Hand-over after the visit to the panel builder

They build control cabinets and need a plug-in relay in which one 120 V AC, 60 Hz control signal switches three separate changeover circuits. It is a low-price item, bought by the box: 500,000 a year. Cost matters more than looks.

**Socket (fixed)**
- It takes eleven flat blades of the 4.8 mm series: 4.75 x 0.5 mm, standing out 6 to 7 mm, each with a 2.6 mm hole.
- There are three columns, 10 mm apart. The rows run: normally closed; 4.6 mm on, normally open; 6 mm on, common; 7.2 mm on, the coil pair.
- The coil blades are 20 mm apart and turned a quarter turn, so the relay can't go in reversed.
- A wire clip may press on the relay's flat top.
- Pulling all eleven blades out takes up to 50 N. Fitters do it by hand, gripping the body, without tools.

**Limits**
- Body, without blades: at most 40 mm tall from the socket, 34 mm across the columns and 30 mm across the rows.
- At most 50 g, as the clips alone often hold it.

**Switching**
- Each circuit carries 10 A at 30 V DC or 120 V AC, all three at once.
- At least 3 mm of air between bare parts of neighbouring circuits.
- Coil to contacts must pass a 2,000 V test. Basic insulation is enough.
- Five million operations without load.

**Coil**
- It must pull in at 96 V and hold without chatter from 102 to 132 V.
- At most 1.7 VA when held.

**Surroundings**
- Cabinet air reaches 55 °C, with relays side by side.
- Keep out fingers and coarse dust; no seal is needed.
- Fitters want to see the contacts without opening anything.
- Plastics near live parts must be flame retardant.
- Faulty relays are replaced, not repaired.

The designer's answer:

Directions: x runs from the socket face into the relay, y across the poles, z across the rows.

## What the brief loads

- Pulling out: 50 N / 11 = 4.5 N a blade. The hand holds the cover, so two snap points carry 25 N each, or one carries all 50 N if the relay is rocked out.
- Current: 10 A in three poles at once, in 55 °C air, beside a warm coil.
- Magnet: the hard case is starting at 96 V. The second is holding while the alternating flux passes through zero.

## Decisions

**1. One magnet for three poles.** Three small magnets would each have a 10 mm column. Each coil would get a third of the 1.7 VA, and a low-price relay would need three cores, three armatures and six fine-wire ends to solder. One hinged armature moves all three contacts instead.

**2. The coil lies across the plug-in direction.** If it pointed away from the socket, 15.6 mm of magnet on a 5.6 mm base would put the contacts about 21 mm up. Six fixed terminals would then run past the coil. Lying across, the armature reaches back towards the base, and the contacts sit at 9.2 mm on the ends of straight blades.

**3. A rocking edge, not a hinge pin.** The armature rocks on the yoke's edge between two ears and is held down by the return spring. The pole's centre is 10.8 mm from the edge, the contacts 18.8 mm. A swing of 3° gives 18.8 x 0.052 = 0.98 mm at the contacts: 0.16 mm follow on the closed side, 0.57 mm gap and 0.25 mm overtravel.

**4. Leaves set the contact force.** Each is beryllium copper, 6.2 x 0.2 mm, free over 10.55 mm. Stiffness is 3 x 128,000 x 0.00413 / 10.55³ = 1.35 N/mm, so the forces are about 0.22 N at rest and 0.34 N pulled in. The spring gives 5.1 N x 2.5 mm = 12.75 N mm, which balances three resting contacts at 18.8 mm. The closed contacts are therefore the back stop.

**5. Magnet size is a trade with mass.** Iron and copper weigh about 23 g of the relay's 44 g. A magnet a tenth larger each way weighs 1.33 times as much, which adds 7.6 g and breaks the 50 g limit. I keep the 6.5 mm core, but the margin is thin and stays open: the pull at 96 V is estimated at only a tenth above the spring. Each relay is therefore adjusted by bending the spring's tab. The pull with a hot coil has to be worked out before release; if it falls short, the magnet must grow within the 6 g left. Core and yoke leg offer 33 and at least 28 mm²; the armature is tightest, at 20.1 x 1.2 = 24 mm² in its neck between the ears.

**6. A copper ring against chatter.** A rectifier would also steady the pull, but it adds diodes that must survive mains surges. A closed copper ring round nearly three quarters of the split pole delays part of the flux. It works only if the armature lies flat, so the core is pressed in until it is level with the hinge seat. An estimated gap of 0.04 mm already hums.

**7. A fine winding on a keyed bobbin.** 8,800 turns of 0.05 mm copper draw 11 mA: 120 x 0.011 = 1.3 VA. Such wire can't bear handling, so its ends are twisted threefold, sunk in channels and wrapped on pins. The pins, not the wire, are soldered to the coil terminals.

**8. Loose jumpers feed the moving side.** The iron is common to all poles and can't carry current. Solid wire of the same section, 0.8 mm thick, would strain ten times as much as 0.08 mm strands. I use stranded AWG 20 in silicone, 38 mm long on the outer poles and 43 mm on the middle one. No clip holds them, as that would load the armature. The middle one passes through a deeper notch in the yoke.

**9. Poles kept apart.** At 10 mm pitch the leaves leave 10 - 6.2 = 3.8 mm. Base barriers 1.8 mm thick reach x = 12, past the contacts' edge at 11. A polyester film and the carrier part leaves from iron. There is no arc chute: the gap and the barriers do the work.

**10. Blades that can't creep.** Each blade slides through a 0.54 mm slot. Its wider root bites by 0.08 mm, its shoulder takes the pull, and lugs staked under the base take the push.

**11. A clear cover that is also the handle.** Two side windows snap over lugs on the base, and a step inside stops on the base under the wire clip. If the relay is rocked out, the strip below one window can take all 50 N. At 1.6 mm deep it would see 73 MPa, against about 60 MPa for polycarbonate; it could break, and the cover would come off and bare live parts. The cover therefore reaches down to 1 mm from the socket, which makes each strip 2.4 x 1 mm over 5 mm: 50 x 5 / 8 / 0.96 = 32.6 MPa.

## Making 500,000 a year

- **Base (PBT-GF30), cover (polycarbonate), bobbin (PA6-GF30):** injection moulded. They need draft, and slides for cover windows and pin sockets.
- **Carrier (PA6-GF30):** moulded round the three leaves, which lie in the parting plane.
- **Terminals (brass C260):** stamped and silvered.
- **Yoke and armature (DC01):** stamped, annealed, nickel plated; the yoke's seat is ground.
- **Leaves, shading ring, film:** stamped or die cut from strip.
- **Core, rivets, contacts, pins:** cold headed; all but the pins have soft ends for upsetting. The core is also slotted, annealed and ground on its pole face. Silver tips are cold-welded to the copper in the header.
- **Winding and spring:** wound and coiled automatically.
- **Bought:** solder, jumper wire, enamelled wire, tape.

## Assembly

1. Rivet contacts into fixed terminals and leaves.
2. Stake common and coil terminals into the base. Solder the jumpers to the commons now, while the coil isn't in the way. Then stake in the six fixed terminals.
3. Press pins into the bobbin; wind, solder the ends and tape.
4. Press the ring into the core, then the core through bobbin and yoke until the ram meets the hinge seat. Flare the core's tail.
5. Mould the carrier round the leaves; rivet it and the film to the armature.
6. Stake the yoke's tongue into the base and solder the coil pins.
7. Slide the leaves between the fixed contacts, lower the armature between the ears and hook on the spring.
8. Lay the middle jumper in its notch, then loop the outer two; solder all three to the leaves.
9. Set gaps and pull-in by bending, snap on the cover and test.

## Check against the brief

- **Socket pattern:** met; blades 4.75 x 0.5 mm with 2.6 mm holes, standing out 6.2 mm, in columns 10 mm apart and rows 4.6, 6 and 7.2 mm apart, the coil pair turned a quarter turn. The staked lugs stand 0.5 mm out of the face beside each blade, so their fit in the socket's mouths is to be tested.
- **Body 40 x 34 x 30 mm:** met; 35.3 x 30.6 x 27.2 mm.
- **50 g:** met; 44 g.
- **10 A on three poles, 30 V DC and 120 V AC:** to be tested. The DC arc has only the 0.57 mm gap to stretch in. Vapour from the jumpers' silicone can also leave silica on arcing contacts; if their resistance climbs, the jumpers need another insulation, such as PTFE.
- **3 mm between circuits:** met; 3.8 mm between leaves.
- **2,000 V coil to contacts:** to be tested. The layout is meant for basic, not reinforced, insulation; its shortest air and surface paths have still to be worked out.
- **Five million operations:** to be tested; the jumpers' soldered ends are the doubt.
- **Pull-in at 96 V:** to be tested on every relay, given the thin margin.
- **No chatter, 102 to 132 V:** to be tested on every relay; dirt on the pole face would cause hum.
- **1.7 VA:** met by calculation at 120 V, with 1.3 VA. Not shown at 132 V: 1.6 VA if the current only keeps step with the voltage, but the armature nears saturation there. Above 12.9 mA it must be made thicker.
- **55 °C, side by side:** to be tested. The bobbin is estimated at 124 °C, against 130 °C for its resin.
- **Pulled out by hand with 50 N:** to be tested. By calculation one strip alone sees 32.6 MPa under all 50 N, against about 60, but the window's sharp corners raise that and must first be rounded. As a cover that comes off bares live parts, the strips must pass the pull test before release, rocked as well as straight.
- **Flat top for the wire clip:** met; an unbroken flat of about 29.6 x 25.4 mm.
- **Fingers and coarse dust out:** met; the largest gap is a notch 3.4 mm wide and 0.5 mm high at the base's edge.
- **Contacts visible:** not met in a tight row. The outer poles show through the sides, which neighbours hide there. The middle one lies between the barriers and can only be seen at a slant; to be tested. Before release the panel builder must say whether it is enough for fitters to see the contacts of a relay in a tight row once they have pulled it out. If it isn't, a clear view from the top, past carrier and jumpers, has to be worked out; the model doesn't have one.
- **Flame-retardant plastics:** met for base, cover, bobbin and carrier, all V0 grades; to be tested for the polyester film and tape.
- **Low price:** not costed.

design.py (build123d, millimetres) builds the pieces and their assembly, and ends with product, the parts list, where each made piece names the folder of its shop programs. Its other words: bodies: what moves as one, the first standing still; joins: how the copies of a body hold; joints: a tree, each at 0 in the pose drawn; flexible: thin and springy; stops: copies that meet at the end of a range; followers: pushed along until they touch; springs: their two ends; order: each copy with the way it comes from, and how far; show: about six seconds of the product at work; stands: false if it is held, hung or bolted down; mounted: what a wall, door or bench holds; set: formed after fitting; flexes: a piece that bends as the hinge; in_place: wound, tied or threaded where it sits; yearly: how many are made in a year; spec: the ratings, loads, sizes and flows of such a product; turn: leaves its place by turning; tools: tool points with their payload; harnesses: wires and cables with their ends, holds and runs, cut to length.

FILE: design.py
"""Three-pole changeover plug-in relay, 10 A, with a 120 V AC coil."""
from math import radians, sqrt, tan

from build123d import *


# Socket face at x = 0: 4.8 mm flat blades in three columns, at the row spacing of the 8-blade relay standard
BLADE_W, BLADE_T, BLADE_L, BLADE_CHAMFER = 4.75, 0.5, 6.2, 0.9
BLADE_HOLE, SHOULDER_W = 2.6, 5.55
BEVEL_L, BEVEL_T = 0.5, 0.12
PITCH = 10
POLES = (-PITCH, 0, PITCH)
COIL_Z = 5.3
COMMON_Z = COIL_Z + 7.2
NO_Z = COMMON_Z + 6
NC_Z = NO_Z + 4.6
CONTACT_X, FIXED_END = 9.2, 11.4
EYE_X, EYE_D, TAG_END, TAG_W = 6.6, 1.3, 8, 3.6
STAKE = (0.5, 1.2, 1)  # length, width, and height over the lugs on both faces
# Blades and tongue slide through their slots; only their wider roots cut in, so that nothing rocks
SLOT_PLAY, BARB, BITE, FUNNEL = 0.04, 0.2, 0.08, 0.25

# Cover
LENGTH, WIDTH, HEIGHT = 35.3, 30.6, 27.2
MID_Z = HEIGHT / 2
WALL, SIDE_WALL = 1, 1.15
DRAFT, FIT = 0.5, 0.1
MOUTH_X, RIM_X, BODY_X, RIM_STEP = 1, 5.9, 7.2, 0.45  # the strip from mouth to window holds the whole pull on one side
CORNERS = (2.4, 1.7)  # chamfers on the contact side and on the yoke side
SNAP_Z, WINDOW_X, WINDOW_L, WINDOW_H = MID_Z, 3.4, 2.2, 5  # centred: the cover latches either way round
RELIEF_X, RELIEF_END, RELIEF_H = 13.7, 15.6, 15

# Base
BASE_W, BASE_H = WIDTH - 2 * (SIDE_WALL + FIT), HEIGHT - 2 * (WALL + FIT)
FLOOR, BASE_X, BASE_RIM = 3.5, 5.6, 1.3
BARRIER_X, BARRIER_T, BARRIER_TOP = 12, 1.8, 25.5
RIB_X, RIB_Z, RIB_T = 6.7, 15.6, 2.6
SEAT_X, LUG = 8.4, 0.85

# Magnet of annealed low-carbon steel
YOKE_T, YOKE_R, YOKE_Z, YOKE_W = 1.6, 0.8, 1.9, 23
PIVOT_X, PIVOT_Z = 28, 17.5
HEEL_X, HEEL_Z = PIVOT_X - YOKE_T - YOKE_R, YOKE_Z + YOKE_T + YOKE_R
TONGUE_W, TONGUE_X, TONGUE_RECESS, SPREAD = 10.4, 0.2, 0.9, 0.5
TOE_W, TOE_X = 14, 11.3
EAR_IN, EAR_TIP, EAR_OUT, EAR_H = 10.2, 12, 13.6, 1.4
TAB_W, TAB_L, TAB_ROOT, HOOK_NECK, NOTCH_D = 3.2, 3.6, 0.4, 1.8, 1.6  # the spring tab starts above the heel's bend
CORE_X, CORE_D, POLE_D, POLE_H, TAIL_SINK, CORE_PRESS = 17.2, 6.5, 8, 2.2, 0.4, 0.05
RING_T, RING_W, RING_BAR, SLOT_W, SLOT_DEPTH = 1.2, 1.7, 1.26, 1.2, 1.55
SLOT_X = -1.2  # the ring shades three quarters of the pole, so that the pull stays above the load between half waves
LIP = (0.25, 1.2, 0.15)  # shaved down from the slot's walls onto the ring's bar, under the ground face
RING_IN = POLE_D / 2 - 0.03  # pressed onto the pole
RING_OUT = RING_IN + RING_W
BOBBIN_Z = YOKE_Z + YOKE_T
CORE_H = PIVOT_Z - BOBBIN_Z

# Coil, measured from the core's axis on the yoke's foot
BOBBIN_H, FLANGE_L, FLANGE_W, LOW_FLANGE_T, TOP_FLANGE_T, TUBE_D, BORE_D = 11.6, 17.4, 23.4, 1.3, 0.8, 8.3, 6.7
FRONT = -FLANGE_L / 2
KEY_L, KEY_H, KEY_PLAY = 2.3, 1.2, 0.05
CRUSH_W, CRUSH_L = 0.8, 5
CHANNEL_X, CHANNEL_W, CHANNEL_DEPTH = -TUBE_D / 2, 0.8, 0.4
CHANNEL_Z = LOW_FLANGE_T - CHANNEL_DEPTH
EXIT_Y, EXIT_W, EXIT_L, EXIT_R = 9, 1, 3.6, 0.5  # slots that lead from the channels to the pins
PIN_D, PIN_L, PIN_GRIP, PIN_HOLE, PIN_Z = 0.8, 5, 1.8, 0.79, 0.25  # knurled pins anchor the ends of the winding
PIN_Y = PITCH + (BLADE_T + PIN_D) / 2
WINDING_D, TAPE_T, LAP_D = 15.2, 0.2, 17.2
WINDING_H = BOBBIN_H - LOW_FLANGE_T - TOP_FLANGE_T

# Armature and what it carries, measured from the pivot edge with the armature shut
SWING = 3  # at the contacts: 0.16 NC follow, 0.57 gap, 0.25 overtravel; set by bending the fixed terminals
ARM_T, ARM_L, ARM_W, ARM_PLAY = 1.2, 14.2, 24, 0.15
FILM_T, FILM_R, FILM_BEND_X, FILM_ANGLE, FILM_FLAP, FILM_LIP = 0.2, 0.5, -2.4, 25, 3.1, 1
CARRIER_X, CARRIER_L, CARRIER_W, CARRIER_TOP, BLOCK_TOP, BOSS_D = -6, 4.5, 27.2, 4.45, 7, 2.8
LEAF_T, LEAF_W, LEAF_Z, LEAF_R = 0.2, 6.2, 2.35, 0.8
LEAF_BEND_X, TAIL_ANGLE, TAIL_L, TAIL_EYE, ANCHOR_D = -3.2, 37, 6.2, 4.8, 1.6
KINK_X, KINK, KINK_R, PRELOAD = -10.3, 1, 4, 1.1  # a free leaf stands PRELOAD degrees further toward the NC contact
LEAF_REACH, LEAF_ROOT = 8.5, CARRIER_X - CARRIER_L / 2 - 0.1
RIVET_D, RIVET_HEAD, RIVET_HEAD_H, RIVET_PLAY, RIVET_BORE, RIVET_ROLL = 1.6, 2.8, 0.6, 0.2, 1.1, 0.3
CONTACT_D, SHANK_D, FACING_T, CROWN, FIXED_HEAD, MOVING_HEAD = 3.6, 1.8, 0.35, 0.12, 0.55, 0.4
SPRING_ARM, SPRING_D, SPRING_WIRE, SPRING_L = 2.5, 3.7, 0.5, 14.1  # 5.1 N, or 0.23 N on each NC contact; set by bending the tab
SPRING_X, SPRING_Z = PIVOT_X + SPRING_ARM, HEEL_Z + TAB_ROOT + YOKE_R - SPRING_WIRE
TAIL_BEAD, TAIL_BEAD_X, TAG_BEAD, BEAD_RISE = (4.6, 1.1), 3.8, (2.7, 1.1), 0.8  # beads of solder: diameter and height

# Wiring: one flexible jumper a pole, and the two ends of the winding. Free lengths; points and ways are those of the +y side
POLE_AMPS, COIL_AMPS = 10, 0.011
JUMPER_WIRE = "AWG20 silicone flex 600 V white"  # for 12 A and 180 C; tinned strands of 0.08 mm, 1 mm across in all
# The outer jumpers hang in a loop between magnet and cover
OUTER_L, OUTER_FROM_TAG, OUTER_FROM_TAIL = 38, (0.5, 0.3, -1), (0.5, 0.25, -1)
OUTER_ROUTE = [(12.5, 12.5, 6.3), (18, 12.8, 5.2), (23, 12.7, 6.4), (29, 12.8, 11.7), (31.2, 11.9, 16.5)]
# The middle one passes behind the coil, through the yoke's notch inside the outer one, and over the spring
MIDDLE_L, MIDDLE_FROM_TAG, MIDDLE_FROM_TAIL = 43, (0.1, 1, -0.8), (0.7, 1, -0.8)
MIDDLE_ROUTE = [(10.5, 6.8, 10.4), (17.5, 9.8, 11.4), (24, 11.2, 12.2), (28.3, 11, 13), (31.5, 8.7, 14.7), (32.5, 5, 18.3)]
SKEIN_D, START_L, FINISH_L = 0.15, 12, 7  # the winder twists each end of its wire into a skein of three
LEAD_X, LEAD_Z = CHANNEL_X - SKEIN_D, CHANNEL_Z + CHANNEL_DEPTH / 2
LEAD_ROUTE = [(LEAD_X, EXIT_Y - EXIT_W), (FRONT + EXIT_L, EXIT_Y), (FRONT + 2 * EXIT_R, EXIT_Y - SKEIN_D), (FRONT + SKEIN_D, EXIT_Y + SKEIN_D)]
WRAP, FROM_WRAP = (FRONT - 0.25, PIN_Y, PIN_Z + PIN_D / 2), (0.15, -1, 0.3)  # on the pin, between flange and coil tag

ON_Z = (Align.CENTER, Align.CENTER, Align.MIN)
FLIP = Rot(180, 0, 0)
ALONG = (Align.MIN, Align.CENTER, Align.MIN)
ON_X = (Align.MIN, Align.CENTER, Align.CENTER)

# Stamped outlines: the corners (x, y, radius) of the half with y > 0. Holes: (x, y, diameter)
BLADE = [(-BLADE_L, BLADE_W / 2 - BLADE_CHAMFER, 0.3), (BLADE_CHAMFER - BLADE_L, BLADE_W / 2, 0.3),
         (1, BLADE_W / 2, 0), (1.6, (BLADE_W + BARB) / 2, 0), (FLOOR, (BLADE_W + BARB) / 2, 0),
         (FLOOR, SHOULDER_W / 2, 0.25), (FLOOR + 1.6, SHOULDER_W / 2, 0.25)]
FIXED_TERMINAL = BLADE + [(BASE_X, BLADE_W / 2, 0.25), (FIXED_END, BLADE_W / 2, 0.5)]
FIXED_HOLES = [(-BLADE_L / 2, 0, BLADE_HOLE), (CONTACT_X, 0, SHANK_D)]
SOLDER_TERMINAL = BLADE + [(BASE_X, TAG_W / 2, 0.25), (TAG_END, TAG_W / 2, 0.8)]
SOLDER_HOLES = [(-BLADE_L / 2, 0, BLADE_HOLE), (EYE_X, 0, EYE_D)]
NECK = EAR_IN - ARM_PLAY
ARMATURE = [(-ARM_L, ARM_W / 2, 1.5), (-YOKE_T - ARM_PLAY, ARM_W / 2, 0.5), (-YOKE_T - ARM_PLAY, NECK, 0.2),
            (ARM_PLAY, NECK, 0.2), (ARM_PLAY, ARM_W / 2, 0.5), (1.7, ARM_W / 2, 0.5), (1.7, 3.5, 1),
            (SPRING_ARM - 0.5, 1.8, 0.5), (SPRING_ARM - 0.5, HOOK_NECK / 2, 0.3), (SPRING_ARM + 0.5, HOOK_NECK / 2, 0.3),
            (SPRING_ARM + 0.5, 1.6, 0.3), (SPRING_ARM + 1.7, 1.6, 0.5)]
RIVET_HOLES = [(CARRIER_X, y, RIVET_D + RIVET_PLAY) for y in (-PITCH / 2, PITCH / 2)]
FILM = [(-ARM_L - FILM_LIP, CARRIER_W / 2, 1), (FILM_BEND_X, CARRIER_W / 2, 0)]
FILM_TAIL = [(0, CARRIER_W / 2, 0), (FILM_FLAP, CARRIER_W / 2, 1)]
FILM_HOLES = [(x, y, BOSS_D + 0.2) for x, y, _ in RIVET_HOLES]
LEAF = [(KINK_X, LEAF_W / 2, 0), (LEAF_BEND_X, LEAF_W / 2, 0)]
LEAF_HOLES = [(CARRIER_X, 0, ANCHOR_D)]
LEAF_BLADE = [(0, LEAF_W / 2, 0), (3.6, LEAF_W / 2, 5), (LEAF_REACH + 2.7, 2.2, 2)]
LEAF_TAIL = [(0, LEAF_W / 2, 0), (4, LEAF_W / 2, 1), (TAIL_L, 1.2, 0.6)]
YOKE_FOOT = [(TONGUE_X, TONGUE_W / 2, 0.5), (BASE_X + 0.2, TONGUE_W / 2, 0), (BASE_X + 0.8, (TONGUE_W + BARB) / 2, 0),
             (SEAT_X, (TONGUE_W + BARB) / 2, 0), (SEAT_X, TOE_W / 2, 0.5), (TOE_X, TOE_W / 2, 0.5),
             (TOE_X, YOKE_W / 2, 0.8), (HEEL_X, YOKE_W / 2, 0)]
NEAR_NOTCH = [(10.3, YOKE_W / 2, 0.8), (11.5, 10, 0.8), (13.7, 10, 0.8)]
FAR_NOTCH = [(10, YOKE_W / 2, 0.8), (11.2, 8.5, 1.5), (14.5, 8.5, 1.5)]  # the middle jumper passes clear of its edges
EAR = [(15.5, EAR_OUT, 0.8), (17, EAR_OUT, 0.8), (PIVOT_Z + EAR_H, EAR_TIP, 0.8), (PIVOT_Z + EAR_H, EAR_IN, 0.3), (PIVOT_Z, EAR_IN, 0)]
NEAR_LEG, FAR_LEG = ([(z - HEEL_Z, y, r) for z, y, r in [(HEEL_Z, YOKE_W / 2, 0), *notch, *EAR]] for notch in (NEAR_NOTCH, FAR_NOTCH))
TAB = [(0, TAB_W / 2, 0), (TAB_L, TAB_W / 2, 0)]
TAB_NOTCHES = [(SPRING_ARM - YOKE_R, side * (HOOK_NECK + NOTCH_D) / 2, NOTCH_D) for side in (-1, 1)]

# Where the terminals stand
IN_SLOT = Pos(0, 0, -BLADE_T / 2)
FIXED_SLOTS = [Pos(0, y, z) * IN_SLOT for z in (NC_Z, NO_Z) for y in POLES]
COMMON_SLOTS = [Pos(0, y, COMMON_Z) * IN_SLOT for y in POLES]
COIL_SLOTS = [Pos(0, side * PITCH, COIL_Z) * Rot(-side * 90, 0, 0) * IN_SLOT for side in (-1, 1)]


def whole(half, other=None):
    """A half outline and its mirror image, or that of the other half where the two differ."""
    return half + [(x, -y, r) for x, y, r in reversed(other or half)]


def outline(half, other=None):
    with BuildSketch() as sketch:
        Polygon(*[(x, y) for x, y, _ in reversed(whole(half, other))], align=None)
        for x, y, r in whole(half, other):
            if r:
                fillet(sketch.vertices().sort_by_distance((x, y))[0], r)
    return sketch.sketch


def plate(half, t, holes=(), other=None):
    with BuildPart() as part:
        with BuildSketch():
            add(outline(half, other))
            for x, y, d in holes:
                with Locations((x, y)):
                    Circle(d / 2, mode=Mode.SUBTRACT)
        extrude(amount=t)
    return part.part


def bend(width, t, r, angle):
    """A bend that starts at the origin along +x and turns up."""
    with BuildPart() as part:
        with BuildSketch(Plane.YZ):
            Rectangle(width, t, align=(Align.CENTER, Align.MIN))
        revolve(axis=Axis((0, 0, t + r), (0, -1, 0)), revolution_arc=angle)
    return part.part


def beyond(t, r, angle):
    """Where the flange after that bend starts."""
    return Pos(0, 0, t + r) * Rot(0, -angle, 0) * Pos(0, 0, -t - r)


def k_factor(t, r):
    return 0.38 if r <= t else 0.43 if r <= 3 * t else 0.5


def allowance(t, r, angle):
    return radians(angle) * (r + k_factor(t, r) * t)


def cover_section(width, height, corners):
    with BuildSketch() as section:
        with Locations((0, MID_Z)):
            Rectangle(width, height)
        chamfer(section.vertices().group_by(Axis.Y)[-1], corners[0])
        chamfer(section.vertices().group_by(Axis.Y)[0], corners[-1])
    return section.sketch


def make_cover():
    lean = 2 * tan(radians(DRAFT))
    rim, body, stop = (lean * (x - MOUTH_X) for x in (RIM_X, BODY_X, BASE_X))
    inner_w, inner_h = WIDTH - 2 * SIDE_WALL, HEIGHT - 2 * WALL
    with BuildPart() as cover:
        for x, width, height, corners in [(MOUTH_X, WIDTH, HEIGHT, [0.3]), (RIM_X, WIDTH - rim, HEIGHT - rim, [0.3]),
                                         (BODY_X, WIDTH - body, HEIGHT - 2 * RIM_STEP, CORNERS)]:
            with BuildSketch(Plane.YZ.offset(x)):
                add(cover_section(width, height, corners))
        loft(ruled=True)
        extrude(cover.faces().sort_by(Axis.X)[-1], LENGTH - BODY_X, taper=DRAFT)
        chamfer(cover.edges().group_by(Axis.X)[-1], 0.2)
        with BuildSketch(Plane.YZ.offset(MOUTH_X)):
            add(cover_section(inner_w, inner_h, [0.2]))
        extrude(amount=BASE_X - MOUTH_X, taper=DRAFT, mode=Mode.SUBTRACT)
        with BuildSketch(Plane.YZ.offset(BASE_X)):  # this step stops on the base
            add(cover_section(inner_w - stop, inner_h - 2 * RIM_STEP, [corner - 0.6 for corner in CORNERS]))
        extrude(amount=LENGTH - SIDE_WALL - BASE_X, taper=DRAFT, mode=Mode.SUBTRACT)
        with BuildSketch(Plane.XY.offset(SNAP_Z)):  # thinner panels let the sides spring over the lugs
            add(outline([(MOUTH_X, WIDTH / 2 - WALL, 0), (RELIEF_X, inner_w / 2 + 0.04, 0), (RELIEF_END, inner_w / 2 - 0.14, 0)]))
        extrude(amount=RELIEF_H / 2, both=True, mode=Mode.SUBTRACT)
        with Locations((WINDOW_X, 0, SNAP_Z)):
            Box(WINDOW_L, WIDTH, WINDOW_H, align=ON_X, mode=Mode.SUBTRACT)
    return cover.part


def make_base():
    top, bottom = MID_Z + BASE_H / 2, MID_Z - BASE_H / 2
    # (y, width, z from, z to, x of the top): pole barriers, cross rib, middle post, yoke seat, coil tag guards
    stands = [*[(y, BARRIER_T, RIB_Z, BARRIER_TOP, BARRIER_X) for y in (-PITCH / 2, PITCH / 2)],
              (0, BASE_W - 1, RIB_Z - RIB_T / 2, RIB_Z + RIB_T / 2, RIB_X), (0, 2.8, 24.3, BARRIER_TOP, RIB_X),
              (0, TOE_W, YOKE_Z, BOBBIN_Z + 1.4, SEAT_X), *[(y, 1.4, 2.3, 4.7, SEAT_X) for y in (-12.1, 12.1)]]
    with BuildPart() as base:
        with BuildSketch(Plane.YZ.offset(FLOOR)) as parting:
            with Locations((0, MID_Z)):
                RectangleRounded(BASE_W, BASE_H, 0.5)
        extrude(amount=BASE_X - FLOOR, taper=DRAFT)
        with BuildSketch(Plane.YZ.offset(FLOOR)):  # cored out behind the rim
            with Locations((0, MID_Z)):
                RectangleRounded(BASE_W - 2 * BASE_RIM, BASE_H - 2 * BASE_RIM, 0.5)
        extrude(amount=BASE_X, mode=Mode.SUBTRACT)
        extrude(parting.sketch, -FLOOR, taper=DRAFT)
        chamfer(base.edges().group_by(Axis.X)[0], 0.2)
        # (x from, z, width, height): creepage grooves between the rows, step and opening over the middle pole
        for x, z, width, height in [(FLOOR, (NC_Z + NO_Z) / 2, WIDTH, 1.5), (4.4, 9.8, WIDTH, 1),
                                    (FLOOR, top, 13, 2 * (top - BARRIER_TOP)), (FLOOR, top, PITCH, 4)]:
            with Locations((x, 0, z)):
                Box(BASE_X, width, height, align=ON_X, mode=Mode.SUBTRACT)
        for y, width, z0, z1, x in stands:
            with BuildSketch(Plane.YZ.offset(FLOOR)):
                with Locations((y, (z0 + z1) / 2)):
                    Rectangle(width, z1 - z0)
            extrude(amount=x - FLOOR, taper=DRAFT)
        with BuildSketch(Plane.XY.offset(SNAP_Z)):  # snap lugs with a lead-in ramp
            side = BASE_W / 2
            Polygon((FLOOR, side - 0.1), (BASE_X - 0.1, side - 0.1), (FLOOR + 0.4, side + LUG), (FLOOR, side + LUG), align=None)
            mirror(about=Plane.XZ)
        extrude(amount=WINDOW_H / 2 - 0.2, both=True)
        mouth = (BLADE_T + SLOT_PLAY) / 2
        for slot in FIXED_SLOTS + COMMON_SLOTS + COIL_SLOTS:
            with BuildSketch(slot * Pos(0, 0, BLADE_T / 2) * Rot(90, 0, 0)):
                add(outline([(0, mouth, 0), (FLOOR - 2 * FUNNEL, mouth, 0), (FLOOR, mouth + FUNNEL, 0)]))
            extrude(amount=(BLADE_W + BARB - BITE) / 2, both=True, mode=Mode.SUBTRACT)
        with BuildSketch(Plane.XZ):  # the tongue is tight only between the seat's cheeks, beyond the thin wall under it
            roof = BOBBIN_Z + SLOT_PLAY
            Polygon((0, YOKE_Z), (BASE_X - 2 * FUNNEL, YOKE_Z), (BASE_X, YOKE_Z - FUNNEL), (SEAT_X, YOKE_Z - FUNNEL),
                    (SEAT_X, roof + FUNNEL), (SEAT_X - 2 * FUNNEL, roof), (0, roof), align=None)
        extrude(amount=(TONGUE_W + BARB - BITE) / 2, both=True, mode=Mode.SUBTRACT)
        with Locations((0, 0, top)):  # notch over the middle pole
            Box(BASE_X, 3.4, 0.8, align=ON_X, mode=Mode.SUBTRACT)
        with Locations((0, 0, bottom)):  # recess for the staked end of the yoke
            Box(TONGUE_RECESS, TONGUE_W + 2, 5, align=ON_X, mode=Mode.SUBTRACT)
        with Locations((0, -PITCH, bottom), (0, PITCH, bottom)):  # notches under the coil blades
            Box(MOUTH_X, 3.4, 1.6, align=ON_X, mode=Mode.SUBTRACT)
    return base.part


def terminal(half, holes, staked=True):
    with BuildPart() as part:
        add(plate(half, BLADE_T, holes))
        with BuildSketch(Plane.XZ.shift_origin((-BLADE_L, 0, BLADE_T / 2))):
            Polygon((0, BLADE_T / 2), (0, BLADE_T / 2 - BEVEL_T), (BEVEL_L, BLADE_T / 2), align=None)
            mirror(about=Plane.XZ)
        extrude(amount=BLADE_W / 2, both=True, mode=Mode.SUBTRACT)
        if staked:
            with Locations((-STAKE[0] / 2, 0, BLADE_T / 2)):  # lugs staked up against the base
                Box(*STAKE)
    return part.part


def make_fixed_terminal():
    return terminal(FIXED_TERMINAL, FIXED_HOLES)


def make_solder_terminal():
    return terminal(SOLDER_TERMINAL, SOLDER_HOLES)


def make_yoke(staked=True):
    square, turn = beyond(YOKE_T, YOKE_R, 90), allowance(YOKE_T, YOKE_R, 90)
    heel = Pos(HEEL_X, 0, 0)
    leg = heel * square
    tab = leg * Pos(TAB_ROOT, 0, YOKE_T) * FLIP
    with BuildPart() as yoke:
        add(plate(YOKE_FOOT, YOKE_T))
        with Locations(Pos(CORE_X, 0, 0) * FLIP):
            CounterSinkHole((CORE_D - CORE_PRESS) / 2, CORE_D / 2 + TAIL_SINK, counter_sink_angle=90)
        add(heel * bend(YOKE_W, YOKE_T, YOKE_R, 90))
        add(leg * plate(FAR_LEG, YOKE_T, [(TAB_ROOT + turn + x, y, d) for x, y, d in TAB_NOTCHES], NEAR_LEG))
        with Locations(tab):  # the spring tab is lanced out of the leg; the hook lies in its notches
            Box(turn + TAB_L, TAB_W, YOKE_T, align=ALONG, mode=Mode.SUBTRACT)
        add(tab * bend(TAB_W, YOKE_T, YOKE_R, 90))
        add(tab * square * plate(TAB, YOKE_T, TAB_NOTCHES))
        if staked:  # the tongue's corners are spread in the base's recess
            with Locations((TONGUE_X, 0, YOKE_T / 2)):
                Box(TONGUE_RECESS - TONGUE_X, TONGUE_W + 2 * SPREAD, YOKE_T, align=ON_X)
    return yoke.part


def make_core(staked=True):
    """It has no shoulder: a flat ram presses it into the yoke until the ram meets the armature's seat."""
    with BuildPart() as core:
        with BuildSketch(Plane.XZ) as profile:
            Polygon((0, -YOKE_T), (CORE_D / 2 + TAIL_SINK, -YOKE_T), (CORE_D / 2, TAIL_SINK - YOKE_T), (CORE_D / 2, CORE_H - POLE_H),
                    (POLE_D / 2, CORE_H - POLE_H), (POLE_D / 2, CORE_H), (0, CORE_H), align=None)
            fillet(profile.vertices().group_by(Axis.X)[-1], 0.2)
        revolve(axis=Axis.Z)
        with Locations((SLOT_X, 0, CORE_H - SLOT_DEPTH)):  # tight on the shading ring's bar
            Box(SLOT_W, POLE_D + 1, SLOT_DEPTH, align=ON_Z, mode=Mode.SUBTRACT)
            if staked:
                with Locations((0, 0, RING_T)), GridLocations(SLOT_W - LIP[0], POLE_D / 2, 2, 2):
                    Box(*LIP, align=ON_Z)
    return core.part


def make_shading_ring():
    with BuildPart() as ring:
        for radius, flat, mode in [(RING_OUT, -RING_BAR / 2, Mode.ADD), (RING_IN, RING_BAR / 2, Mode.SUBTRACT)]:
            with BuildSketch():
                Circle(radius)
                split(bisect_by=Plane.YZ.offset(SLOT_X + flat))
            extrude(amount=RING_T, mode=mode)
    return ring.part


def lead_exits():
    """The room of the two slots in the low flange's front edge; their mouths are rounded, to spare the enamel."""
    half = [(FRONT - EXIT_R, EXIT_W + EXIT_R, 0), (FRONT, EXIT_W + EXIT_R, 0), (FRONT, EXIT_W / 2, EXIT_R), (FRONT + EXIT_L, EXIT_W / 2, 0)]
    with BuildPart() as slots:
        with Locations((0, -EXIT_Y, CHANNEL_Z), (0, EXIT_Y, CHANNEL_Z)):
            add(plate(half, CHANNEL_DEPTH))
    return slots.part


def make_bobbin():
    reach = FLANGE_W / 2
    opening = WINDING_H / 2 + reach * tan(radians(DRAFT))
    key_w = reach - TOE_W / 2 - KEY_PLAY
    with BuildPart() as bobbin:
        for z, t, corner in [(0, LOW_FLANGE_T, 0), (BOBBIN_H - TOP_FLANGE_T, TOP_FLANGE_T, 2)]:
            with BuildSketch(Plane.XY.offset(z)):
                add(outline([(FRONT, reach, corner), (-FRONT, reach, 3)]))
            extrude(amount=t)
        with BuildSketch(Plane.YZ):  # draft inside the flanges
            with Locations((0, LOW_FLANGE_T + WINDING_H / 2)):
                add(outline([(-reach, opening, 0), (0, WINDING_H / 2, 0), (reach, opening, 0)]))
        extrude(amount=reach, both=True, mode=Mode.SUBTRACT)
        with BuildSketch(Plane.XZ):  # clears the yoke's bend
            Polygon((HEEL_X - CORE_X, 0), (-FRONT, 0), (-FRONT, 0.2), align=None)
        extrude(amount=reach, both=True, mode=Mode.SUBTRACT)
        with BuildSketch(Plane.XY.offset(CHANNEL_Z)):  # the winding's ends lie sunk in channels, under layers, tape and jumpers
            Polygon((CHANNEL_X - CHANNEL_W / 2, 0), (CHANNEL_X - CHANNEL_W / 2, -WINDING_D / 2), (FRONT + KEY_L, -EXIT_Y),
                    (FRONT + KEY_L, -reach), (CHANNEL_X + CHANNEL_W, -reach), (CHANNEL_X + CHANNEL_W / 2, 0), align=None)
            mirror(about=Plane.XZ)
        extrude(amount=CHANNEL_DEPTH, mode=Mode.SUBTRACT)
        add(lead_exits(), mode=Mode.SUBTRACT)
        with BuildSketch():  # keys astride the yoke's toe keep it from turning
            with Locations((FRONT + KEY_L / 2, 0)), GridLocations(0, FLANGE_W - key_w, 1, 2):
                Rectangle(KEY_L, key_w)
        extrude(amount=-KEY_H)
        with BuildSketch(Plane.YZ.offset(FRONT)):  # sockets for the pins
            with Locations((-PIN_Y, PIN_Z), (PIN_Y, PIN_Z)):
                Circle(PIN_HOLE / 2)
        extrude(amount=PIN_GRIP, mode=Mode.SUBTRACT)
        Cylinder(TUBE_D / 2, BOBBIN_H, align=ON_Z)
        Hole(BORE_D / 2)
        with BuildSketch():  # crush ribs grip the core, whose head stays clear of the flange
            with PolarLocations(CORE_D / 2, 6, 30):
                Rectangle(CRUSH_W, CRUSH_W)
            Circle((CORE_D - CORE_PRESS) / 2, mode=Mode.SUBTRACT)
        extrude(amount=CRUSH_L)
    return bobbin.part


def make_coil_pin():
    with BuildPart() as pin:
        Cylinder(PIN_D / 2, PIN_L, align=ON_Z)
        chamfer(pin.edges().filter_by(GeomType.CIRCLE), PIN_D / 4)
    return pin.part


def tube(outer, inner, height):
    with BuildPart() as part:
        Cylinder(outer / 2, height, align=ON_Z)
        Hole(inner / 2)
    return part.part


def make_winding():
    return tube(WINDING_D, TUBE_D, WINDING_H)


def make_coil_tape():
    """Four turns of fringed tape, whose edges lap onto both flanges."""
    with BuildPart() as tape:
        add(tube(WINDING_D + 2 * TAPE_T, WINDING_D, WINDING_H))
        with Locations((0, 0, 0), (0, 0, WINDING_H - TAPE_T)):
            add(tube(LAP_D, WINDING_D, TAPE_T))
    return tape.part


def make_return_spring():
    return tube(SPRING_D, SPRING_D - 2 * SPRING_WIRE, SPRING_L)


def make_armature():
    return plate(ARMATURE, ARM_T, RIVET_HOLES)


def make_insulator():
    with BuildPart() as film:
        add(plate(FILM, FILM_T, FILM_HOLES))
        with Locations((FILM_BEND_X, 0, 0)):
            add(bend(CARRIER_W, FILM_T, FILM_R, FILM_ANGLE))
            add(beyond(FILM_T, FILM_R, FILM_ANGLE) * plate(FILM_TAIL, FILM_T))
    return film.part


AT_KINK = Pos(KINK_X, 0, 0) * Rot(0, 0, 180)
LEAVES = [Pos(0, y, LEAF_Z) for y in POLES]


def make_leaf():
    with BuildPart() as leaf:
        add(plate(LEAF, LEAF_T, LEAF_HOLES))
        with Locations((LEAF_BEND_X, 0, 0)):
            add(bend(LEAF_W, LEAF_T, LEAF_R, TAIL_ANGLE))
            add(beyond(LEAF_T, LEAF_R, TAIL_ANGLE) * plate(LEAF_TAIL, LEAF_T, [(TAIL_EYE, 0, EYE_D)]))
        with Locations(AT_KINK):
            add(bend(LEAF_W, LEAF_T, KINK_R, KINK))
            add(beyond(LEAF_T, KINK_R, KINK) * plate(LEAF_BLADE, LEAF_T, [(LEAF_REACH, 0, SHANK_D)]))
    return leaf.part


def make_carrier():
    under = ARM_T + FILM_T
    with BuildPart() as carrier:
        with BuildSketch(Plane.XY.offset(LEAF_Z)) as bar:
            with Locations((CARRIER_X, 0)):
                RectangleRounded(CARRIER_L, CARRIER_W, 0.3)
                with GridLocations(0, PITCH, 1, 2):  # creepage fins between the poles
                    RectangleRounded(7.2, 1.2, 0.3)
        extrude(amount=CARRIER_TOP - LEAF_Z, taper=DRAFT)
        extrude(bar.sketch, under - LEAF_Z, taper=DRAFT)
        with BuildSketch(Plane.XY.offset(CARRIER_TOP)):  # under the cover these keep the armature between its ears
            with Locations((CARRIER_X, -PITCH), (CARRIER_X, PITCH)):
                RectangleRounded(CARRIER_L - 0.1, 3.8, 0.4)
        extrude(amount=BLOCK_TOP - CARRIER_TOP, taper=1)
        fillet(carrier.edges().group_by(Axis.Z)[-1], 0.25)
        with Locations(*[(x, y, ARM_T) for x, y, _ in RIVET_HOLES]):  # bosses locate the insulator
            Cylinder(BOSS_D / 2, FILM_T, align=ON_Z)
            Hole((RIVET_D + RIVET_PLAY) / 2)
        with Locations(*LEAVES):
            add(make_leaf(), mode=Mode.SUBTRACT)
    return carrier.part


def rivet(shank, grip, head, head_h, upset, upset_h):
    """As set: the head stands on z = 0, the upset end lies under the grip."""
    with BuildPart() as part:
        with BuildSketch(Plane.XZ):
            Polygon((0, -grip - upset_h), (upset / 2, -grip - upset_h), (upset / 2, -grip), (shank / 2, -grip),
                    (shank / 2, 0), (head / 2, 0), (head / 2, head_h), (0, head_h), align=None)
        revolve(axis=Axis.Z)
    return part.part


def make_carrier_rivet():
    """Semi-tubular: its end rolls over at a force that doesn't swell the shank in the carrier."""
    with BuildPart() as part:
        add(rivet(RIVET_D, CARRIER_TOP, RIVET_HEAD, RIVET_HEAD_H, 1.5 * RIVET_D, RIVET_ROLL))
        fillet(part.edges().group_by(Axis.Z)[0] + part.edges().group_by(Axis.Z)[-1], 0.2)
        with Locations((0, 0, -CARRIER_TOP)):  # hollow end
            Cylinder(RIVET_BORE / 2, 2 * RIVET_ROLL, mode=Mode.SUBTRACT)
    return part.part


def make_fixed_contact():
    with BuildPart() as part:
        add(rivet(SHANK_D, BLADE_T, CONTACT_D, FIXED_HEAD, 1.5 * SHANK_D, 0.45))
        fillet(part.edges().group_by(Axis.Z)[0], 0.3)
        with Locations((0, 0, -BLADE_T - 0.7)):  # the staking punch leaves a groove
            Cylinder(0.45, CONTACT_D, rotation=(0, 90, 0), mode=Mode.SUBTRACT)
    return part.part


def make_moving_contact():
    return rivet(SHANK_D, LEAF_T, CONTACT_D, MOVING_HEAD, CONTACT_D, MOVING_HEAD)


def make_contact_tip():
    """The crowned silver layer of a contact rivet, which leaves the header in one piece with its copper."""
    with BuildPart() as tip:
        radius = (CONTACT_D ** 2 / 4 + CROWN ** 2) / (2 * CROWN)
        with BuildSketch(Plane.XZ):
            with BuildLine():
                side = Polyline((0, FACING_T), (0, 0), (CONTACT_D / 2, 0), (CONTACT_D / 2, FACING_T - CROWN))
                RadiusArc(side @ 1, side @ 0, -radius)
            make_face()
        revolve(axis=Axis.Z)
    return tip.part


def bead(diameter, height):
    with BuildPart() as part:
        radius = (diameter ** 2 / 4 + height ** 2) / (2 * height)
        with Locations((0, 0, height - radius)):
            Sphere(radius)
        split(bisect_by=Plane.XY)
    return part.part


def make_tail_solder():
    return bead(*TAIL_BEAD)


def make_tag_solder():
    return bead(*TAG_BEAD)


def make_pin_solder():
    with BuildPart() as solder:
        add(bead(*TAG_BEAD))
        with Locations((0, -BEAD_RISE - PIN_D / 2, 0)):
            Box(PIN_L, 2 * PIN_D, PIN_D, align=ON_Z, mode=Mode.SUBTRACT)
    return solder.part

ARM = Pos(PIVOT_X, 0, PIVOT_Z) * Rot(0, SWING, 0)
COIL = Pos(CORE_X, 0, BOBBIN_Z)
TAILS = {y: ARM * Pos(LEAF_BEND_X, y, LEAF_Z) * beyond(LEAF_T, LEAF_R, TAIL_ANGLE) for y in POLES}
PIN_LAPS = [Rot(0, 0, turn) * Pos(0, -PITCH - BLADE_T / 2, BOBBIN_Z + PIN_Z + BEAD_RISE) * Rot(90, 0, 0) for turn in (0, 180)]
FIXED_SEATS = [Pos(CONTACT_X, y, NC_Z - BLADE_T / 2) * FLIP for y in POLES] + [Pos(CONTACT_X, y, NO_Z + BLADE_T / 2) for y in POLES]
MOVING_SEATS = [ARM * leaf * AT_KINK * beyond(LEAF_T, KINK_R, KINK) * Pos(LEAF_REACH, 0, LEAF_T) for leaf in LEAVES]

if __name__ == "__main__":
    fixed_terminal, solder_terminal, leaf, tip = make_fixed_terminal(), make_solder_terminal(), make_leaf(), make_contact_tip()
    fixed_contact, moving_contact, carrier_rivet = make_fixed_contact(), make_moving_contact(), make_carrier_rivet()
    assembly = Compound(children=[
        Location() * make_base(),  # Base-1
        Location() * make_cover(),  # Cover-1
        *[slot * fixed_terminal for slot in FIXED_SLOTS],  # Fixed terminal
        *[slot * solder_terminal for slot in COMMON_SLOTS],  # Common terminal
        *[slot * solder_terminal for slot in COIL_SLOTS],  # Coil terminal
        *[seat * fixed_contact for seat in FIXED_SEATS],  # Fixed contact
        *[seat * Pos(0, 0, FIXED_HEAD) * tip for seat in FIXED_SEATS],  # Contact tip
        Pos(0, 0, YOKE_Z) * make_yoke(),  # Yoke-1
        COIL * make_core(),  # Core-1
        Pos(CORE_X, 0, PIVOT_Z - SLOT_DEPTH) * make_shading_ring(),  # Shading ring-1
        COIL * make_bobbin(),  # Bobbin-1
        *[COIL * Pos(FRONT + PIN_GRIP, y, PIN_Z) * Rot(0, -90, 0) * make_coil_pin() for y in (-PIN_Y, PIN_Y)],  # Coil pin
        COIL * Pos(0, 0, LOW_FLANGE_T) * make_winding(),  # Winding-1
        COIL * Pos(0, 0, LOW_FLANGE_T) * make_coil_tape(),  # Coil tape-1
        Pos(SPRING_X, 0, SPRING_Z) * Rot(0, 0, 90) * make_return_spring(),  # Return spring-1
        ARM * make_armature(),  # Armature-1
        ARM * Pos(0, 0, ARM_T) * make_insulator(),  # Insulator-1
        ARM * make_carrier(),  # Carrier-1
        *[ARM * Pos(x, y, CARRIER_TOP) * carrier_rivet for x, y, _ in RIVET_HOLES],  # Carrier rivet
        *[ARM * place * leaf for place in LEAVES],  # Leaf
        *[seat * moving_contact for seat in MOVING_SEATS],  # Moving contact
        *[seat * Pos(0, 0, MOVING_HEAD) * tip for seat in MOVING_SEATS],  # Contact tip
        *[seat * FLIP * Pos(0, 0, LEAF_T + MOVING_HEAD) * tip for seat in MOVING_SEATS],  # Contact tip
        *[tail * Pos(TAIL_BEAD_X, 0, LEAF_T) * make_tail_solder() for tail in TAILS.values()],  # Tail solder
        *[slot * Pos(EYE_X, 0, BLADE_T) * make_tag_solder() for slot in COMMON_SLOTS],  # Tag solder
        *[Pos(EYE_X, 0, 0) * lap * make_pin_solder() for lap in PIN_LAPS],  # Pin solder
    ])


def on_side(side, *points, place=Location()):
    return [list((place * Pos(x, side * y, z)).position) for x, y, z in points]


def jumper(n, net, length, from_tag, route, from_tail, side=1):
    """Its tinned ends are hooked through the eyes of a common terminal and of its leaf, and soldered.

    It has no clip, which would load the armature: the whole loop takes up the tail's 0.3 mm of travel.
    """
    tag, y = f"Common terminal-{n}", POLES[n - 1]
    from_tag, *route, from_tail = on_side(side, from_tag, *route, from_tail)
    eye = TAILS[y] * Pos(TAIL_EYE, 0, 0)
    return {"name": f"Jumper {net}", "after": tag,
            "ends": {"tag": {"on": tag, "by": "solder", "at": [EYE_X, y, COMMON_Z - BLADE_T / 2], "out": from_tag},
                     "tail": {"on": f"Leaf-{n}", "by": "solder", "at": list(eye.position), "out": from_tail, "after": "Return spring-1"}},
            "runs": [["tag", length, *route, "tail"]],
            "wires": [[net, "tag.1", "tail.1", JUMPER_WIRE, POLE_AMPS]]}


def coil_lead(n, net, length, layer_d, side=1):
    """An end of the winding: from its layer along channel and slot to its pin, wrapped three times and dip-soldered."""
    way = [(x, y, LEAD_Z) for x, y in [(LEAD_X, sqrt(layer_d ** 2 / 4 - LEAD_X ** 2)), *LEAD_ROUTE]]
    layer, *route, wrap = on_side(side, *way, WRAP, place=COIL)
    return {"name": f"Coil lead {net}", "after": "Winding-1",
            "ends": {"winding": {"on": "Winding-1", "by": "lead", "at": layer, "out": [0, side, 0]},
                     "pin": {"on": f"Coil pin-{n}", "by": "solder", "at": wrap, "out": on_side(side, FROM_WRAP)[0]}},
            "runs": [{"via": ["winding", length, *route, "pin"], "dressed": True}],
            "cables": [{"kind": "1x0.006 orange enamelled skein", "d": SKEIN_D, "from": "winding", "to": "pin",
                        "cores": [[net, "1", "1", "orange", COIL_AMPS]]}]}


def put(*copies, way=(0, 0, 1), travel=8):
    return {"put": list(copies), "from": list(way), "travel": travel}


def group(name, first, *steps):
    return {"group": name, "steps": [{"put": [first]}, *steps]}


THREE, SIX = (1, 2, 3), range(1, 7)  # contact tips: 1-3 NC, 4-6 NO, 7-9 over the leaves, 10-12 under them
UP, INSIDE, RAISED = Vector(0, 0, 1), Vector(1, 0, 0), ARM.z_axis.direction
SOLDER_TERMINALS = [f"Common terminal-{n}" for n in THREE] + ["Coil terminal-1", "Coil terminal-2"]
SOLDER = {"material": "tin", "finish": "tin"}

product = {
    "name": "3PDT plug-in relay, 10 A, 120 V AC coil",
    "yearly": 500000,
    "pieces": {
        "Base": {"folder": "base", "material": "PBT-GF30 V0", "finish": "#ebe5df plastic"},
        "Cover": {"folder": "cover", "material": "PC V0", "finish": "clear #ecdc28"},
        "Fixed terminal": {"folder": "fixed_terminal", "material": "brass C260", "finish": "silver", "set": True},
        "Common terminal": {"folder": "solder_terminal", "material": "brass C260", "finish": "silver", "set": True},
        "Coil terminal": {"folder": "solder_terminal", "material": "brass C260", "finish": "silver", "set": True},
        "Fixed contact": {"folder": "fixed_contact", "material": "copper", "finish": "copper", "set": True},
        "Moving contact": {"folder": "moving_contact", "material": "copper", "finish": "copper", "set": True},
        "Contact tip": {"folder": "contact_tip", "material": "fine silver", "finish": "silver"},
        "Yoke": {"folder": "yoke", "material": "steel DC01", "finish": "nickel", "set": True},
        "Core": {"folder": "core", "material": "cold-heading steel C10C", "finish": "nickel", "set": True},
        "Shading ring": {"folder": "shading_ring", "material": "copper", "finish": "copper"},
        "Bobbin": {"folder": "bobbin", "material": "PA6-GF30 V0", "finish": "#b9ad98 plastic"},
        "Coil pin": {"folder": "coil_pin", "material": "brass C260", "finish": "tin"},
        "Winding": {"folder": "winding", "material": "copper winding", "finish": "copper"},
        "Coil tape": {"folder": "coil_tape", "material": "insulation winding", "finish": "#e0bc3c plastic"},
        "Return spring": {"folder": "return_spring", "material": "stainless steel 304", "finish": "stainless steel"},
        "Armature": {"folder": "armature", "material": "steel DC01", "finish": "nickel"},
        "Insulator": {"folder": "insulator", "material": "polyester film", "finish": "#d9d8cc plastic"},
        "Carrier": {"folder": "carrier", "material": "PA6-GF30 V0", "finish": "#f4f2e6 plastic"},
        "Carrier rivet": {"folder": "carrier_rivet", "material": "cold-heading steel C10C", "finish": "nickel", "set": True},
        "Leaf": {"folder": "leaf", "material": "beryllium copper", "finish": "copper", "flexible": True},
        "Tail solder": {"bought": "cored solder wire Sn99Cu1, 1 x 13", **SOLDER},
        "Tag solder": {"bought": "cored solder wire Sn99Cu1, 1 x 4", **SOLDER},
        "Pin solder": {"bought": "cored solder wire Sn99Cu1, 1 x 3", **SOLDER},
    },
    "bodies": {
        "frame": ["Base-1"],
        "armature": ["Armature-1", "Insulator-1", "Carrier-1", "Carrier rivet-1", "Carrier rivet-2",
                     *[f"{name}-{n}" for name in ("Leaf", "Tail solder") for n in THREE]],
        **{f"contact {n}": [f"Moving contact-{n}", f"Contact tip-{n + 6}", f"Contact tip-{n + 9}"] for n in THREE},
    },
    "joins": [
        ["Cover-1", "Base-1", "snap"], ["Yoke-1", "Base-1", "stake"], ["Core-1", "Yoke-1", "stake"],
        ["Core-1", "Shading ring-1", "stake"], ["Winding-1", "Bobbin-1", "linked"], ["Coil tape-1", "Winding-1", "glue"],
        *[[name, "Base-1", "stake"] for name in SOLDER_TERMINALS],
        *[[f"Fixed terminal-{n}", "Base-1", "stake"] for n in SIX],
        *[[f"Fixed contact-{n}", f"Fixed terminal-{n}", "stake"] for n in SIX],
        # Cold welds: the header upsets slugs of silver and copper wire together into one rivet
        *[[f"Contact tip-{n}", f"Fixed contact-{n}", "weld"] for n in SIX],
        *[[f"Contact tip-{n + k}", f"Moving contact-{n}", "weld"] for n in THREE for k in (6, 9)],
        *[[f"Moving contact-{n}", f"Leaf-{n}", "stake"] for n in THREE],
        *[["Carrier-1", f"Leaf-{n}", "overmould"] for n in THREE],
        *[[f"Carrier rivet-{n}", name, "stake"] for n in (1, 2) for name in ("Armature-1", "Carrier-1")],
        ["Core-1", "Bobbin-1", "press"], *[[f"Coil pin-{n}", "Bobbin-1", "press"] for n in (1, 2)],
        *[[f"Pin solder-{n}", f"{name}-{n}", "solder"] for n in (1, 2) for name in ("Coil pin", "Coil terminal")],
        *[[f"Tag solder-{n}", f"Common terminal-{n}", "solder"] for n in THREE],
        *[[f"Tail solder-{n}", f"Leaf-{n}", "solder"] for n in THREE],
    ],
    "joints": [
        # No pin: the spring holds the armature on the outer edge of the yoke
        {"name": "pull-in", "type": "hinge", "on": "frame", "moves": "armature",
         "at": [PIVOT_X, 0, PIVOT_Z], "axis": [0, -1, 0], "range": [0, SWING]},
        # Each leaf bends along its length, and is slack at 0.9 degrees between its NC and NO contacts
        *[{"name": f"overtravel-{n}", "type": "hinge", "on": "armature", "moves": f"contact {n}", "flexes": f"Leaf-{n}",
           "at": list((ARM * place * Pos(LEAF_ROOT, 0, LEAF_T / 2)).position), "axis": [0, 1, 0], "range": [0, 2.3]}
          for n, place in zip(THREE, LEAVES)],
    ],
    "stops": [{"joint": "pull-in", "at": 0, "between": ["Contact tip-8", "Contact tip-2"]},
              {"joint": "pull-in", "at": SWING, "between": ["Armature-1", "Core-1"]}],
    "followers": [{"joint": f"overtravel-{n}", "between": [f"Contact tip-{n + 9}", f"Contact tip-{n + 3}"], "toward": -1} for n in THREE],
    "springs": [{"copy": "Return spring-1", "from": ["frame", [SPRING_X, 0, SPRING_Z]], "to": ["armature", [SPRING_X, 0, SPRING_Z + SPRING_L]]}],
    # Nets carry the socket's numbers: commons 12, 10 and 9, coil A2 (14) and A1 (13)
    "harnesses": [jumper(1, "COM12", OUTER_L, OUTER_FROM_TAG, OUTER_ROUTE, OUTER_FROM_TAIL, side=-1),
                  jumper(2, "COM10", MIDDLE_L, MIDDLE_FROM_TAG, MIDDLE_ROUTE, MIDDLE_FROM_TAIL),
                  jumper(3, "COM9", OUTER_L, OUTER_FROM_TAG, OUTER_ROUTE, OUTER_FROM_TAIL),
                  coil_lead(1, "A2", START_L, TUBE_D + 3 * SKEIN_D, side=-1), coil_lead(2, "A1", FINISH_L, WINDING_D)],
    "order": [
        {"put": ["Base-1"]},
        put(*SOLDER_TERMINALS, way=INSIDE, travel=20),
        put(*[f"Tag solder-{n}" for n in THREE], way=INSIDE),  # the jumpers go onto the commons while the base is open
        *[group(f"bimetal rivet {n}", f"Fixed contact-{n}", put(f"Contact tip-{n}", way=-UP if n in THREE else UP)) for n in SIX],
        *[group(f"fixed {n}", f"Fixed terminal-{n}", put(f"@bimetal rivet {n}", way=-UP if n in THREE else UP)) for n in SIX],
        *[put(f"@fixed {n}", way=INSIDE, travel=20) for n in SIX],
        *[group(f"trimetal rivet {n}", f"Moving contact-{n}", put(f"Contact tip-{n + 6}", way=RAISED)) for n in THREE],
        # The last tip is the shank's silver end, as the riveting die spreads it under the leaf
        *[group(f"pole {n}", f"Leaf-{n}", put(f"@trimetal rivet {n}", way=RAISED), put(f"Contact tip-{n + 9}", way=-RAISED)) for n in THREE],
        {"group": "rocker", "steps": [{"put": [f"@pole {n}" for n in THREE]}, put("Carrier-1"),  # moulded round the leaves
                                      put("Insulator-1", way=-RAISED), put("Armature-1", way=-RAISED),
                                      put("Carrier rivet-1", "Carrier rivet-2", way=RAISED)]},
        group("coil", "Bobbin-1", put("Coil pin-1", "Coil pin-2", way=-INSIDE),
              {"put": ["Winding-1"], "in_place": "wound"}, {"put": ["Coil tape-1"], "in_place": "wound"}),
        group("pole piece", "Shading ring-1", put("Core-1", way=-UP)),
        # The core's tail is flared while the ram holds pole and seat in one plane
        group("magnet", "Yoke-1", put("@coil", travel=20), put("@pole piece", travel=20)),
        put("@magnet", way=INSIDE, travel=15),  # the jumpers' free ends lie out to the sides; the iron reaches the coil tags under them
        *[{"put": [f"Pin solder-{n}"], "path": [[0, 0, 1.5], [0.8, 0, 0], [0, side * 8, 0]]} for n, side in ((1, -1), (2, 1))],
        # The leaves slide in between the fixed contacts, and the armature is lowered between the ears
        {"put": ["@rocker"], "turn": {"at": list(MOVING_SEATS[1].position), "axis": [0, -1, 0], "angle": 6.5}, "path": [[5.5, 0, 0], [0, 0, 12]]},
        put("Return spring-1", way=INSIDE),  # stretched and hooked on
        put(*[f"Tail solder-{n}" for n in THREE]),  # the middle jumper is laid first, into its notch; then gaps and spring are set
        put("Cover-1", way=INSIDE, travel=35),
    ],
    "show": [{"move": {"pull-in": angle}, "seconds": 0.75} for angle in (SWING, SWING, 0, 0) * 2],
    "stands": False, "mounted": SOLDER_TERMINALS + [f"Fixed terminal-{n}" for n in SIX],  # the socket grips the blades
    "spec": {"size": [LENGTH + BLADE_L, WIDTH, HEIGHT], "grams": 44, "volts": 120, "amps": POLE_AMPS, "hz": 60, "ka": 1, "watts": 1.7, "watts_lost": 2.7,
             "mates": [["Base-1", "relay 11 blade"]],
             "swap": {"pull": [1, 0, 0], "grip": "Cover-1", "live": False, "tools": False}},
}
